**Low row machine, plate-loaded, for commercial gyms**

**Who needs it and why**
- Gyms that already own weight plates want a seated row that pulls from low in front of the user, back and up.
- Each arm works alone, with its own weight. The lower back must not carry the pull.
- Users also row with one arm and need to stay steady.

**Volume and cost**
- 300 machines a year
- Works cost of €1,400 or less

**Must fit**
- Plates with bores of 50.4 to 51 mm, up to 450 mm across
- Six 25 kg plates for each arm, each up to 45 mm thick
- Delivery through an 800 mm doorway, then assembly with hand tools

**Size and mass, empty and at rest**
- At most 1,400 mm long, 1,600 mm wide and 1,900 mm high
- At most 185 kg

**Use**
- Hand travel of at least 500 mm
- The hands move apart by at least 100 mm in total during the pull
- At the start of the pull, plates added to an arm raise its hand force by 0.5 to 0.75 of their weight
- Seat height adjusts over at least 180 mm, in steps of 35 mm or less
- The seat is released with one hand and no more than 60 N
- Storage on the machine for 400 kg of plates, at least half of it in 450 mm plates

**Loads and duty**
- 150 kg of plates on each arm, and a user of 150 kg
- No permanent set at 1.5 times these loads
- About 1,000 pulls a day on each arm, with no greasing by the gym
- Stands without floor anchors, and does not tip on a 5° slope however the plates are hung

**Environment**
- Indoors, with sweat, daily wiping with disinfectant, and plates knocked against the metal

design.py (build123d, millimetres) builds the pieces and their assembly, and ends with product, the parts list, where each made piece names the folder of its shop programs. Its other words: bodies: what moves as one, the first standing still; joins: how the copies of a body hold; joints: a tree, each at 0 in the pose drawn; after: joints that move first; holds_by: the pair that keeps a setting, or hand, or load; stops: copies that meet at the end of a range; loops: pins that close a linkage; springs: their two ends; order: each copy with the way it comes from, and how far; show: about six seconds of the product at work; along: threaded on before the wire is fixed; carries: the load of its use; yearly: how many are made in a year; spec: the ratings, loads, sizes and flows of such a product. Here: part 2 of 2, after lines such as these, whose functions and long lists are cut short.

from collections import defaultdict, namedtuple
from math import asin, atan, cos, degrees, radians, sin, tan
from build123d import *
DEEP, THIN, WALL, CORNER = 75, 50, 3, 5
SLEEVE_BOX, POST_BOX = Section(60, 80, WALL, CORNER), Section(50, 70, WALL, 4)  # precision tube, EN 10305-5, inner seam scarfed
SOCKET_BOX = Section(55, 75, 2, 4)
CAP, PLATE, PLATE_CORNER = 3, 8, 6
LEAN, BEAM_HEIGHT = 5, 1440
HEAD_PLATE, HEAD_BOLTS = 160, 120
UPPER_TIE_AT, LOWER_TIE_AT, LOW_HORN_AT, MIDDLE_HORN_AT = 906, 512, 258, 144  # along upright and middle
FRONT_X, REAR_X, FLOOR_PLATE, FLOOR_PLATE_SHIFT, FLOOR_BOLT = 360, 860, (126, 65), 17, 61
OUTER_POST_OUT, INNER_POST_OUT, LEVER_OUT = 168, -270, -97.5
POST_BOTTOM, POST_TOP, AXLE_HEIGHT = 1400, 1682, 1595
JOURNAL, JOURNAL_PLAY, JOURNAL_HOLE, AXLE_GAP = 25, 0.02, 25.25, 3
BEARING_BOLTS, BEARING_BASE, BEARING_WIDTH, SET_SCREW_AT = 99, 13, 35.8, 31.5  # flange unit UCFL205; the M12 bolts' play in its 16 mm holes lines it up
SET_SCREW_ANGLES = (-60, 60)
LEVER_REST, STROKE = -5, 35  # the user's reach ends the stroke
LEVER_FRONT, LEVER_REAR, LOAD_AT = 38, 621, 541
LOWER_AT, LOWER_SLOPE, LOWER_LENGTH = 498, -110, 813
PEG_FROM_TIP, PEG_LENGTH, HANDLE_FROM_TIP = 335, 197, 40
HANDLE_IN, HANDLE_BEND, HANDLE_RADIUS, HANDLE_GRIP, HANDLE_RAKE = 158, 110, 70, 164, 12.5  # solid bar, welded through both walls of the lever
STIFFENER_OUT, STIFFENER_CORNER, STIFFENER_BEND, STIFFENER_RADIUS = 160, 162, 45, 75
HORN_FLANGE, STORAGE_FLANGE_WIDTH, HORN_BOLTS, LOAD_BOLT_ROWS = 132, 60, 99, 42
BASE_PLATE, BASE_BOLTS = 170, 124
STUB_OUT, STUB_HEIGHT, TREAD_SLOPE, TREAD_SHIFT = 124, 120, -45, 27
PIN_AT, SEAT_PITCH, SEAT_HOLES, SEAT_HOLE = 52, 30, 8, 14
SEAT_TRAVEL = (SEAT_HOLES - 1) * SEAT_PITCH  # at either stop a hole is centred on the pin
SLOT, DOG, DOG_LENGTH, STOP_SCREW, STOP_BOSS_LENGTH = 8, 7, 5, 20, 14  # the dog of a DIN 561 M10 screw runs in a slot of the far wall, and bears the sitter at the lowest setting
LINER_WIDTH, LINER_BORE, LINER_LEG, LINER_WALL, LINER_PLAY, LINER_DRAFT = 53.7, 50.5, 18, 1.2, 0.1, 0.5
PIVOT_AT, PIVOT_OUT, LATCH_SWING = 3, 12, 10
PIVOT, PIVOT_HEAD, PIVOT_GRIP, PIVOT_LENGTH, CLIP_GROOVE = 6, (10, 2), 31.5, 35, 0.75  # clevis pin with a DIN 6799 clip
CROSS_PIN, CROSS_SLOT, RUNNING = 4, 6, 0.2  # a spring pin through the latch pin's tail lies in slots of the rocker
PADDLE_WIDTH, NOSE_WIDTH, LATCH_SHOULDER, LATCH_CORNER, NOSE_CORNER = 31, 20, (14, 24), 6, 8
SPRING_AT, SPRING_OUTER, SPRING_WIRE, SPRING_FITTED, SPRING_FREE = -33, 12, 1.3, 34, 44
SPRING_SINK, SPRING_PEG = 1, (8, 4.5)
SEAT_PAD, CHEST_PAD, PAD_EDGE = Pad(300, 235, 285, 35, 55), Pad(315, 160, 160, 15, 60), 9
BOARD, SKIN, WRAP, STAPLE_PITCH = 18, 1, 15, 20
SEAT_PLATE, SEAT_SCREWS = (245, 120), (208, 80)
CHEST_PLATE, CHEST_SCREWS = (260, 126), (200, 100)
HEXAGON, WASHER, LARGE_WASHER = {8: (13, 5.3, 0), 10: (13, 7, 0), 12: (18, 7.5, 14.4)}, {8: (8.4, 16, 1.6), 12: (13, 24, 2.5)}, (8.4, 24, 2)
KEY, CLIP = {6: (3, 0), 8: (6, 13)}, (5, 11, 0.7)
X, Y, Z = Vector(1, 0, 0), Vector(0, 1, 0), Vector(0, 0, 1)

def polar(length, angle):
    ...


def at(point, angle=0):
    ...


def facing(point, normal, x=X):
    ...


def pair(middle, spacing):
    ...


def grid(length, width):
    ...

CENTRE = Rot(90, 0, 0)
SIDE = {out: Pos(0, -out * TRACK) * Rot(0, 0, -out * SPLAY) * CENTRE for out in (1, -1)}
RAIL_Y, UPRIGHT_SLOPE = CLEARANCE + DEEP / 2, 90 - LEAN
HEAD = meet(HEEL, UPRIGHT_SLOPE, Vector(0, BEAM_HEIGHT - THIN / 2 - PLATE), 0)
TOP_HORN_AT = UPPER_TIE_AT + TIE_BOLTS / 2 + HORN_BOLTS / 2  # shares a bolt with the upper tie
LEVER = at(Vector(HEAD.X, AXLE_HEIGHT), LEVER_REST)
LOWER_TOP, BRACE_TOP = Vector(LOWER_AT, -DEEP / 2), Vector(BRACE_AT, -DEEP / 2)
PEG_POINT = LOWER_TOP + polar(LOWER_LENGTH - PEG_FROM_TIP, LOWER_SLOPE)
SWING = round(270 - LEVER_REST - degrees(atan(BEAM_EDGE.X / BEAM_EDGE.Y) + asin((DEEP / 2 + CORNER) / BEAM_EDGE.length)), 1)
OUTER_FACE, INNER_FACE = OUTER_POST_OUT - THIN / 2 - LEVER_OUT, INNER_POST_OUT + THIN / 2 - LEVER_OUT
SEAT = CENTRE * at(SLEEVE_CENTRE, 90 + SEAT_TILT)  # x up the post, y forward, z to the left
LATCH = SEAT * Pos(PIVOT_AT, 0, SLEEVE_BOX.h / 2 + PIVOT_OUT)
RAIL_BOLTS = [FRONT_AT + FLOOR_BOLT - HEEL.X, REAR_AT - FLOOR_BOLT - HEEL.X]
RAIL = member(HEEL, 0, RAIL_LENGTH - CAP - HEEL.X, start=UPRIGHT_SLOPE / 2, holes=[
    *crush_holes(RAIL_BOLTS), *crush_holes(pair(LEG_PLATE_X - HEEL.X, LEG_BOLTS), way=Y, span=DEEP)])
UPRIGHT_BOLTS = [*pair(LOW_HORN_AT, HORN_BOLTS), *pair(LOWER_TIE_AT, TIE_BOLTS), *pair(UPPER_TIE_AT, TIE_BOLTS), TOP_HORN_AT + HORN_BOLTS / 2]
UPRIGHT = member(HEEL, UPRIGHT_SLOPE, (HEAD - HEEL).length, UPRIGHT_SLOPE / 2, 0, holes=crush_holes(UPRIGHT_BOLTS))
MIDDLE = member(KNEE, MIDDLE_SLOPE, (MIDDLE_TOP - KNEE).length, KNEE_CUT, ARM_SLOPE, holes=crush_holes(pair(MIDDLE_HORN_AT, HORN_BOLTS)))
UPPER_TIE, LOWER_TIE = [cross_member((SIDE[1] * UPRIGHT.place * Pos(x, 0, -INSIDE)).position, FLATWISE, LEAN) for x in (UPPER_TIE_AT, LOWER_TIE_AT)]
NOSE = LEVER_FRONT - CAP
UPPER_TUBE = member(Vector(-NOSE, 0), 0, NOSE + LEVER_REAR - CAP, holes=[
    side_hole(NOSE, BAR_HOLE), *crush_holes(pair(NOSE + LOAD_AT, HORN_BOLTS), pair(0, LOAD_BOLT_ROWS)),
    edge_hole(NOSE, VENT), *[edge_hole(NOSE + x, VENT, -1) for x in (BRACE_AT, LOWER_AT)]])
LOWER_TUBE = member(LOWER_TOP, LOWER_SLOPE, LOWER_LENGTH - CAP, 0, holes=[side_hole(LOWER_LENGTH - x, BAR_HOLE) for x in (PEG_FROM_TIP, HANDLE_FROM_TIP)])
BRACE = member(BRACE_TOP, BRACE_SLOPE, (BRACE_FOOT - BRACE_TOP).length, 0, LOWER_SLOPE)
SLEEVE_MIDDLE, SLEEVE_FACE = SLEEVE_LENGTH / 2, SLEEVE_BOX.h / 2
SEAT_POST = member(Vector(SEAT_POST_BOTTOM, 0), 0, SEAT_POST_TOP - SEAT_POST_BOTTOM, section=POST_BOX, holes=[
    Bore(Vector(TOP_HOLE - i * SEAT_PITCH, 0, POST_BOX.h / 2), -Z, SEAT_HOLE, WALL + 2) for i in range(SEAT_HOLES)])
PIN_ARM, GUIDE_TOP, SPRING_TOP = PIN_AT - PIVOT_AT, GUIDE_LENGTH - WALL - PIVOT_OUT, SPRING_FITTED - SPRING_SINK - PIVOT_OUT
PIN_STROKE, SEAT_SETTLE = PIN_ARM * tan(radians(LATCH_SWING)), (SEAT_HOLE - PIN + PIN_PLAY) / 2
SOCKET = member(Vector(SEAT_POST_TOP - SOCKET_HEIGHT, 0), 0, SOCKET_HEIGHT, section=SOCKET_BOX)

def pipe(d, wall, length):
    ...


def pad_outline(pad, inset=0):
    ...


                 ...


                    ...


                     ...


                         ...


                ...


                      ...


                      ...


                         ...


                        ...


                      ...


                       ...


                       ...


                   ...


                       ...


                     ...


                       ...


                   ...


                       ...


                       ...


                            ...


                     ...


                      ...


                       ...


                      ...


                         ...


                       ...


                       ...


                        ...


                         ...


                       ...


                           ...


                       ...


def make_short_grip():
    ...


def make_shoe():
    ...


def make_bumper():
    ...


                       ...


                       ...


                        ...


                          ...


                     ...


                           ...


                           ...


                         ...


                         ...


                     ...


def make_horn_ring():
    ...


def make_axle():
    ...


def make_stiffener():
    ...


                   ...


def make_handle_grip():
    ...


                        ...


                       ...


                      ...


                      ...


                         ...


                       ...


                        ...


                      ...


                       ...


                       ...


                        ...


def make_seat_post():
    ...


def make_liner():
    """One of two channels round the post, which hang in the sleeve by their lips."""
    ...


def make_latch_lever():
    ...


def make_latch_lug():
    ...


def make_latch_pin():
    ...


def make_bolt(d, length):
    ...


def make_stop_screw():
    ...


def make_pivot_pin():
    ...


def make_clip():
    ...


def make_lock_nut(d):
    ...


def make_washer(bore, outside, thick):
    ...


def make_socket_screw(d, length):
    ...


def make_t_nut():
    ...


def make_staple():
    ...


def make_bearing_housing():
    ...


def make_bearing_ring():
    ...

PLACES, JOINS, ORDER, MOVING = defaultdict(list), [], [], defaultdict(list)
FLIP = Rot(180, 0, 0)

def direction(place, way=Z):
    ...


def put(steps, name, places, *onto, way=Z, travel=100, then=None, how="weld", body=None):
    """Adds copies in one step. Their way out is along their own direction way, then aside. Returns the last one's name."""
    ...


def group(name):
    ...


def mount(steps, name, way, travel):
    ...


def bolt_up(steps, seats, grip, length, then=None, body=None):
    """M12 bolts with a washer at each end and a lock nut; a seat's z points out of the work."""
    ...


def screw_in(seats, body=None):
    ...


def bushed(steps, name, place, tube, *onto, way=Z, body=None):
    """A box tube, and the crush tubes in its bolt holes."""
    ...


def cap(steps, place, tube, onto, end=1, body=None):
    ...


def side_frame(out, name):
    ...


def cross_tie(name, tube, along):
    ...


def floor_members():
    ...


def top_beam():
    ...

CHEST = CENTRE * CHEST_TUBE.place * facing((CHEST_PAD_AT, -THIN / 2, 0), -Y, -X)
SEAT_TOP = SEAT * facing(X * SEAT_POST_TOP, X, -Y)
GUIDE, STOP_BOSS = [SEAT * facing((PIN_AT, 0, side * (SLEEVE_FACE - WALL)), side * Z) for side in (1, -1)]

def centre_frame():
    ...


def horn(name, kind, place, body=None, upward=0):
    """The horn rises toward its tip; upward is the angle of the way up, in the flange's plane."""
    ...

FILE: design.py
def lever(out, name):
    steps, plane = group(name), SIDE[out] * LEVER * Pos(0, 0, out * LEVER_OUT)
    upper = bushed(steps, "Upper tube", plane, UPPER_TUBE, body=name)
    lower = put(steps, "Lower tube", plane * LOWER_TUBE.place, upper, body=name)
    put(steps, "Lever brace", plane * BRACE.place, upper, lower, body=name)
    for tube, onto, end in ((UPPER_TUBE, upper, 1), (UPPER_TUBE, upper, -1), (LOWER_TUBE, lower, 1)):
        cap(steps, plane, tube, onto, end, name)
    axle = put(steps, "Axle", plane * facing(out * (INNER_FACE + AXLE_GAP) * Z, out * Z), upper, travel=200, body=name)
    root = plane * facing((-NOSE, 0, out * STIFFENER_OUT), out * Y)
    stiffener = put(steps, "Stiffener", root, upper, axle, way=-Y, body=name)
    put(steps, "Stiffener cap", root * facing((0, 0, 0), -X, Y), stiffener, body=name)
    put(steps, "Stop peg", plane * facing(PEG_POINT - out * THIN / 2 * Z, out * Z), lower, body=name)
    root = plane * at(LOWER_TOP + polar(LOWER_LENGTH - HANDLE_FROM_TIP, LOWER_SLOPE), HANDLE_RAKE - LEVER_REST) * facing(out * THIN / 2 * Z, -out * X, -out * Z)
    handle = put(steps, "Handle", root, lower, way=X, body=name)
    steps.append({"put": [put([], "Handle grip", root, handle, how="glue", body=name)], "along": handle})  # blown on with air, over wet grip cement
    seats = [SIDE[out] * facing((HEAD.X, AXLE_HEIGHT, out * (LEVER_OUT + face)), way * out * Z, Y) for face, way in ((OUTER_FACE, -1), (INNER_FACE, 1))]
    for seat in seats:
        ring = put([], "Bearing ring", seat, body=name)
        put(steps, "Bearing housing", seat, way=-Z)
        steps[-1]["put"].append(ring)
    mount(ORDER, name, Z, 1200)
    for seat in seats:
        bolt_up(ORDER, [seat * Pos(x, 0, -THIN) * FLIP for x in pair(0, BEARING_BOLTS)], THIN + BEARING_BASE, 90)
        for angle in SET_SCREW_ANGLES:
            put(ORDER, "Set screw", seat * facing(polar(JOURNAL / 2 + 5, angle) + Z * SET_SCREW_AT, polar(1, angle), Z), travel=10, body=name)
    place = plane * facing((LOAD_AT, 0, out * THIN / 2), out * Z)
    horn(name + " horn", "Loading", place, name, 90 * out)
    bolt_up(ORDER, [place * Pos(x, y, PLATE) for x, y in grid(HORN_BOLTS, LOAD_BOLT_ROWS)], THIN + PLATE, 80, body=name)

def bolt_side(out, name):
    def seats(tube, along, thick=0):
        return [SIDE[out] * tube.place * facing((x, 0, out * (THIN / 2 + thick)), out * Z) for x in along]
    bolt_up(ORDER, seats(RAIL, RAIL_BOLTS), THIN + PLATE, 80, Z * 100)
    bolt_up(ORDER, seats(UPRIGHT, UPRIGHT_BOLTS[2:5]), THIN + PLATE, 80)
    for level, tube, along in (("low", UPRIGHT, LOW_HORN_AT), ("middle", MIDDLE, MIDDLE_HORN_AT), ("top", UPRIGHT, TOP_HORN_AT)):
        horn(f"{name} {level} horn", "Storage", *seats(tube, [along]))
    bolt_up(ORDER, seats(UPRIGHT, UPRIGHT_BOLTS[:2] + UPRIGHT_BOLTS[6:], PLATE) + seats(MIDDLE, pair(MIDDLE_HORN_AT, HORN_BOLTS), PLATE), THIN + PLATE, 80)
    bolt_up(ORDER, seats(UPRIGHT, UPRIGHT_BOLTS[5:6], PLATE), THIN + 2 * PLATE, 90)
    bolt_up(ORDER, [SIDE[out] * facing((HEAD.X, BEAM_HEIGHT + THIN / 2, z), Y) for z in pair(0, HEAD_BOLTS)], THIN + PLATE, 80)


def upholster(name, pad, place, screws, body=None):
    steps, top = group(name.lower() + " pad"), place * Pos(0, 0, PLATE)
    wood = put(steps, f"{name} board", top, body=body)
    put(steps, "Tee nut", [top * Pos(x, y, BOARD) for x, y in grid(*screws)], wood, how="press", body=body)  # driven in and held by its prongs
    foam = put(steps, f"{name} foam", top, wood, how="glue", body=body)
    put(steps, f"{name} cover", top, foam, how="glue", body=body)  # warmed and stretched over the pad, its hem stapled to the board
    hem = pad_outline(pad, WRAP / 2 + SKIN).wire()
    count = round(hem.length / STAPLE_PITCH)
    put(steps, "Staple", [top * facing(hem @ (i / count) - SKIN * Z, -Z, hem % (i / count)) for i in range(count)], travel=20, body=body)
    mount(ORDER, name.lower() + " pad", direction(place), 100)
    screw_in([place * Pos(x, y) * FLIP for x, y in grid(*screws)], body)


SPRING_SEAT, PLUNGER = LATCH * Pos(SPRING_AT, 0, -PIVOT_OUT - SPRING_SINK), LATCH * Pos(PIN_ARM, 0)


def seat_and_latch():
    for turn in (0, 180):
        liner = SEAT * Rot(turn, 0, 0) * Pos(0, 0, SLEEVE_FACE - WALL - LINER_PLAY - LINER_LEG)
        put(ORDER, "Liner", liner, way=-Z, travel=5, then=direction(SEAT, X) * 200)
    steps = group("seat post")
    top = put(steps, "Seat plate", SEAT_TOP, body="seat")
    socket = put(steps, "Seat socket", SEAT * Pos(0, (SOCKET_BOX.w - POST_BOX.w) / 2 - SOCKET_BOX.wall) * SOCKET.place, top, way=-X, body="seat")  # one wall lies on the post
    put(steps, "Seat post", SEAT * SEAT_POST.place, socket, way=-X, body="seat")
    mount(ORDER, "seat post", direction(SEAT, X), 330)
    put(ORDER, "Stop screw", STOP_BOSS * Pos(0, 0, STOP_BOSS_LENGTH), travel=STOP_SCREW + 2)
    put(ORDER, "Latch spring", SPRING_SEAT)
    steps = group("latch")
    put(steps, "Latch lever", LATCH, body="latch")
    pin = put(steps, "Latch pin", PLUNGER * FLIP, body="plunger")
    put(steps, "Cross pin", PLUNGER * facing(Y * NOSE_WIDTH / 2, -Y), pin, travel=30, how="press", body="plunger")
    mount(ORDER, "latch", direction(LATCH), 60)
    head = LATCH * facing(-Y * PIVOT_GRIP / 2, -Y)
    put(ORDER, "Pivot pin", head, travel=PIVOT_LENGTH + 2)
    put(ORDER, "Clip", head * Pos(0, 0, -PIVOT_GRIP - CLIP[2]), way=-X, travel=12)


HANDS = {1: "left", -1: "right"}
for out, hand in HANDS.items():
    side_frame(out, hand + " side")
cross_tie("Upper tie", UPPER_TIE, UPPER_TIE_AT)
cross_tie("Lower tie", LOWER_TIE, LOWER_TIE_AT)
floor_members()
top_beam()
centre_frame()
base = group("base")
for name in ("centre frame", "front member", "rear member"):
    mount(base, name, -Z, 300)
bolt_up(base, [Pos(x, y, RAIL_Y - THIN / 2) * FLIP for x in (FRONT_X, REAR_X) for y in pair(0, BASE_BOLTS)], THIN + PLATE, 80)
for name, way in (("base", Z), ("left side", -Y), ("upper tie", Y), ("lower tie", Y), ("right side", Y), ("top beam", Z)):
    mount(ORDER, name, way, 400)
for out, hand in HANDS.items():
    bolt_side(out, hand)
for out, hand in HANDS.items():
    lever(out, hand + " lever")
seat_and_latch()
upholster("Seat", SEAT_PAD, SEAT_TOP, SEAT_SCREWS, "seat")
upholster("Chest", CHEST_PAD, CHEST, CHEST_SCREWS)


def copies(name, piece):
    return [place * piece for place in PLACES[name]]


if __name__ == "__main__":
    assembly = Compound(children=[
        *copies("Rail", make_rail()),  # Rail
        *copies("Upright", make_upright()),  # Upright
        *copies("Stop arm", make_stop_arm()),  # Stop arm
        *copies("Middle brace", make_middle_brace()),  # Middle brace
        *copies("Leg", make_leg()),  # Leg
        *copies("Upper tie", make_upper_tie()),  # Upper tie
        *copies("Lower tie", make_lower_tie()),  # Lower tie
        *copies("Front member", make_front_member()),  # Front member
        *copies("Rear member", make_rear_member()),  # Rear member
        *copies("Beam half", make_beam_half()),  # Beam half
        *copies("Outer post", make_outer_post()),  # Outer post
        *copies("Inner post", make_inner_post()),  # Inner post
        *copies("Column", make_column()),  # Column
        *copies("Chest tube", make_chest_tube()),  # Chest tube
        *copies("Diagonal", make_diagonal()),  # Diagonal
        *copies("Seat strut", make_seat_strut()),  # Seat strut
        *copies("Sleeve", make_sleeve()),  # Sleeve
        *copies("Tread stub", make_tread_stub()),  # Tread stub
        *copies("Crush tube", make_crush_tube()),  # Crush tube
        *copies("Long crush tube", make_long_crush_tube()),  # Long crush tube
        *copies("Screw boss", make_screw_boss()),  # Screw boss
        *copies("Tube cap", make_tube_cap()),  # Tube cap
        *copies("Leg plate", make_leg_plate()),  # Leg plate
        *copies("Head plate", make_head_plate()),  # Head plate
        *copies("Tie plate", make_tie_plate()),  # Tie plate
        *copies("Member plate", make_member_plate()),  # Member plate
        *copies("Base plate", make_base_plate()),  # Base plate
        *copies("Foot plate", make_foot_plate()),  # Foot plate
        *copies("Chest plate", make_chest_plate()),  # Chest plate
        *copies("Sloped tread", make_sloped_tread()),  # Sloped tread
        *copies("Flat tread", make_flat_tread()),  # Flat tread
        *copies("Steadying grip", make_steadying_grip()),  # Steadying grip
        *copies("Upper tube", make_upper_tube()),  # Upper tube
        *copies("Lower tube", make_lower_tube()),  # Lower tube
        *copies("Lever brace", make_lever_brace()),  # Lever brace
        *copies("Stiffener", make_stiffener()),  # Stiffener
        *copies("Stiffener cap", make_stiffener_cap()),  # Stiffener cap
        *copies("Stop peg", make_stop_peg()),  # Stop peg
        *copies("Storage flange", make_storage_flange()),  # Storage flange
        *copies("Loading flange", make_loading_flange()),  # Loading flange
        *copies("Seat socket", make_seat_socket()),  # Seat socket
        *copies("Seat plate", make_seat_plate()),  # Seat plate
        *copies("Latch lever", make_latch_lever()),  # Latch lever
        *copies("Latch lug", make_latch_lug()),  # Latch lug
        *copies("Handle", make_handle()),  # Handle
        *copies("Axle", make_axle()),  # Axle
        *copies("Storage horn", make_storage_horn()),  # Storage horn
        *copies("Loading horn", make_loading_horn()),  # Loading horn
        *copies("Horn tip", make_horn_tip()),  # Horn tip
        *copies("Seat post", make_seat_post()),  # Seat post
        *copies("Latch pin", make_latch_pin()),  # Latch pin
        *copies("Pin guide", make_pin_guide()),  # Pin guide
        *copies("Stop boss", make_stop_boss()),  # Stop boss
        *copies("Latch spring", make_latch_spring()),  # Latch spring
        *copies("Shoe", make_shoe()),  # Shoe
        *copies("Bumper", make_bumper()),  # Bumper
        *copies("Horn ring", make_horn_ring()),  # Horn ring
        *copies("Handle grip", make_handle_grip()),  # Handle grip
        *copies("Short grip", make_short_grip()),  # Short grip
        *copies("Liner", make_liner()),  # Liner
        *copies("Seat board", make_seat_board()),  # Seat board
        *copies("Chest board", make_chest_board()),  # Chest board
        *copies("Seat foam", make_seat_foam()),  # Seat foam
        *copies("Chest foam", make_chest_foam()),  # Chest foam
        *copies("Seat cover", make_seat_cover()),  # Seat cover
        *copies("Chest cover", make_chest_cover()),  # Chest cover
        *copies("Bolt M12x80", make_bolt(12, 80)),  # Bolt M12x80
        *copies("Bolt M12x90", make_bolt(12, 90)),  # Bolt M12x90
        *copies("Bolt M12x110", make_bolt(12, 110)),  # Bolt M12x110
        *copies("Washer M12", make_washer(*WASHER[12])),  # Washer M12
        *copies("Washer M8", make_washer(*WASHER[8])),  # Washer M8
        *copies("Large washer M8", make_washer(*LARGE_WASHER)),  # Large washer M8
        *copies("Lock nut M12", make_lock_nut(12)),  # Lock nut M12
        *copies("Screw M8x12", make_socket_screw(8, 12)),  # Screw M8x12
        *copies("Screw M8x25", make_bolt(8, 25)),  # Screw M8x25
        *copies("Stop screw", make_stop_screw()),  # Stop screw
        *copies("Pivot pin", make_pivot_pin()),  # Pivot pin
        *copies("Clip", make_clip()),  # Clip
        *copies("Cross pin", pipe(CROSS_PIN, 0.8, NOSE_WIDTH)),  # Cross pin
        *copies("Set screw", make_socket_screw(6, 5)),  # Set screw
        *copies("Tee nut", make_t_nut()),  # Tee nut
        *copies("Staple", make_staple()),  # Staple
        *copies("Bearing housing", make_bearing_housing()),  # Bearing housing
        *copies("Bearing ring", make_bearing_ring()),  # Bearing ring
    ])

BLACK = "#1c1c1e paint"


def made(material, finish, *names):
    return {name: {"folder": name.lower().replace(" ", "_"), "material": material, "finish": finish} for name in names}


product = {
    "name": "Plate-loaded iso-lateral low row",
    "yearly": 300,
    "pieces": {
        **made("mild steel S235", BLACK, "Rail", "Upright", "Stop arm", "Middle brace", "Leg", "Upper tie", "Lower tie", "Front member",
               "Rear member", "Beam half", "Outer post", "Inner post", "Column", "Chest tube", "Diagonal", "Seat strut", "Sleeve",
               "Tread stub", "Tube cap", "Leg plate", "Head plate", "Tie plate", "Member plate", "Base plate", "Foot plate",
               "Chest plate", "Sloped tread", "Flat tread", "Steadying grip", "Upper tube", "Lower tube", "Lever brace", "Stiffener",
               "Stiffener cap", "Storage flange", "Loading flange", "Seat socket", "Seat plate", "Latch lug", "Pin guide", "Stop boss",
               "Crush tube", "Long crush tube", "Screw boss"),
        **made("structural steel S355", BLACK, "Handle", "Stop peg"),
        **made("structural steel S355", "steel", "Axle"),  # coated with its lever; only the masked, oiled journals stay bright
        **made("stainless steel 304", "polished stainless steel", "Storage horn", "Loading horn", "Horn tip", "Seat post"),  # masked while the plates on them are coated
        **made("steel C45", "blackened steel", "Latch pin"),
        **made("spring steel", "blackened steel", "Latch spring"),
        **made("rubber NR", "black rubber", "Shoe", "Bumper", "Horn ring"),
        **made("rubber EPDM", "black rubber", "Handle grip", "Short grip"),
        **made("acetal (POM)", "black plastic", "Liner"),
        **made("PA6-GF30", "black plastic", "Latch lever"),
        **made("plywood", "plywood", "Seat board", "Chest board"),
        **made("foam", "grey foam", "Seat foam", "Chest foam"),
        **made("leather", "#303032 leather", "Seat cover", "Chest cover"),  # PU leather
        **{f"Bolt {size}": {"bought": f"ISO4017 {size}"} for size in ("M12x80", "M12x90", "M12x110")},
        **{f"Washer {size}": {"bought": f"ISO7089 {size}"} for size in ("M12", "M8")},
        "Large washer M8": {"bought": "large washer ISO 7093 M8", "material": "steel", "finish": "zinc steel", "grams": 6},
        "Lock nut M12": {"bought": "ISO7040 M12"},
        "Screw M8x12": {"bought": "ISO4762 M8x12"},  # this and the next two are set with thread-locking fluid
        "Screw M8x25": {"bought": "ISO4017 M8x25"},
        "Stop screw": {"bought": "dog point screw DIN 561 M10x20 8.8", "material": "steel", "finish": "zinc steel", "grams": 17,
                       "threads": [{"male": True, "d": 10, "pitch": 1.5, "from": [0, 0, 0], "to": [0, 0, DOG_LENGTH - STOP_SCREW]}]},
        "Pivot pin": {"bought": "grooved clevis pin 6x35", "material": "steel", "finish": "zinc steel", "grams": 9},
        "Clip": {"bought": "DIN6799 5"},
        "Cross pin": {"bought": "spring pin ISO 8752 4x20", "material": "spring steel", "finish": "blackened steel", "grams": 1.3},
        "Set screw": {"bought": "ISO4026 M6x5"},  # each bearing unit comes with its own two, of fine pitch
        "Tee nut": {"bought": "pronged tee nut M8x12", "material": "steel", "finish": "zinc steel", "grams": 7,
                    "threads": [{"male": False, "d": 8, "pitch": 1.25, "from": [0, 0, 0], "to": [0, 0, -12]}]},
        "Staple": {"bought": "staple 92/12", "material": "steel", "finish": "zinc steel", "grams": 0.3},
        "Bearing housing": {"bought": "flange bearing unit UCFL205", "material": "cast iron", "finish": "zinc steel", "grams": 480},
        "Bearing ring": {"bought": "flange bearing unit UCFL205", "material": "steel", "finish": "steel", "grams": 120,
                         "threads": [{"male": False, "d": 6, "pitch": 1, "from": polar(17, angle) + Z * SET_SCREW_AT,
                                      "to": polar(JOURNAL / 2, angle) + Z * SET_SCREW_AT} for angle in SET_SCREW_ANGLES]},
    },
    "bodies": {"frame": ["Rail-1"], **MOVING},
    "joins": JOINS,  # MIG on the frames, TIG with 309L on the stainless horns and seat post; each weldment is coated before anything is fitted to it
    "joints": [
        # A lever has no upper stop of its own: lifted right over, far beyond the stroke, it lands on the top beam
        *[{"name": f"{hand} pull", "type": "hinge", "on": "frame", "moves": f"{hand} lever", "at": (SIDE[out] * LEVER * Pos(0, 0, out * LEVER_OUT)).position,
           "axis": direction(SIDE[out]), "range": [0, SWING], "holds_by": "hand"} for out, hand in HANDS.items()],
        {"name": "release", "type": "hinge", "on": "frame", "moves": "latch", "at": LATCH.position, "axis": direction(LATCH, -Y), "range": [0, LATCH_SWING]},
        {"name": "pin", "type": "slide", "on": "frame", "moves": "plunger", "at": PLUNGER.position, "axis": direction(LATCH), "range": [0, PIN_STROKE]},
        {"name": "seat height", "type": "slide", "on": "frame", "moves": "seat", "at": SEAT.position, "axis": direction(SEAT, X),
         "range": [0, SEAT_TRAVEL], "after": {"release": LATCH_SWING}, "holds_by": ["Latch pin-1", "Seat post-1"]},
    ],
    "loops": [{"between": ["latch", "plunger"], "type": "slot", "at": PLUNGER.position, "axis": direction(LATCH, -Y), "along": direction(LATCH, X)}],

    "stops": [
        *[{"joint": f"{hand} pull", "at": 0, "between": [f"Stop peg-{i}", f"Bumper-{i}"]} for i, hand in enumerate(HANDS.values(), 1)],
        *[{"joint": f"{hand} pull", "at": SWING, "between": [f"Upper tube-{i}", f"Beam half-{i}"]} for i, hand in enumerate(HANDS.values(), 1)],
        {"joint": "release", "at": 0, "between": ["Latch lever-1", "Pin guide-1"]},
        {"joint": "release", "at": LATCH_SWING, "between": ["Latch lever-1", "Sleeve-1"]},
        *[{"joint": "seat height", "at": end, "between": ["Seat post-1", "Stop screw-1"]} for end in (0, SEAT_TRAVEL)],
    ],
    "springs": [{"copy": "Latch spring-1", "from": ["frame", SPRING_SEAT.position], "to": ["latch", (SPRING_SEAT * Pos(0, 0, SPRING_FITTED)).position]}],
    "order": ORDER,
    "show": [
        {"move": {"release": LATCH_SWING}, "seconds": 0.3}, {"move": {"seat height": 4 * SEAT_PITCH}, "seconds": 0.7},
        {"move": {"release": 0}, "seconds": 0.3}, {"move": {"seat height": 4 * SEAT_PITCH - SEAT_SETTLE}, "seconds": 0.1},
        {"move": {"left pull": STROKE, "right pull": STROKE}, "seconds": 1.3}, {"move": {"left pull": 0, "right pull": 0}, "seconds": 1.2},
        {"move": {"left pull": STROKE}, "seconds": 1}, {"move": {"left pull": 0, "right pull": STROKE}, "seconds": 1}, {"move": {"right pull": 0}, "seconds": 1},
    ],
    # Rated for a user of 150 kg, 150 kg on each lever and 80 kg on each storage horn, on either side or both
    "carries": [{"on": ["Seat cover-1"], "newtons": 1500}, {"on": ["Loading horn-1"], "newtons": 1500}, {"on": ["Loading horn-2"], "newtons": 1500}],
    "spec": {"size": [1280, 1435, POST_TOP], "grams": 171000, "loads": [
        {"on": "Handle-1", "newtons": 950, "way": direction(SIDE[1], polar(1, HANDLE_RAKE))},
        {"on": "Chest cover-1", "newtons": 1900, "way": direction(CHEST, -Z)},
        {"on": "Sloped tread-1", "newtons": 500, "way": direction(CENTRE, polar(1, TREAD_SLOPE - 90))},
        *[{"on": f"Storage horn-{i}", "newtons": 800, "way": -Z} for i in (1, 2, 3)]]},
}
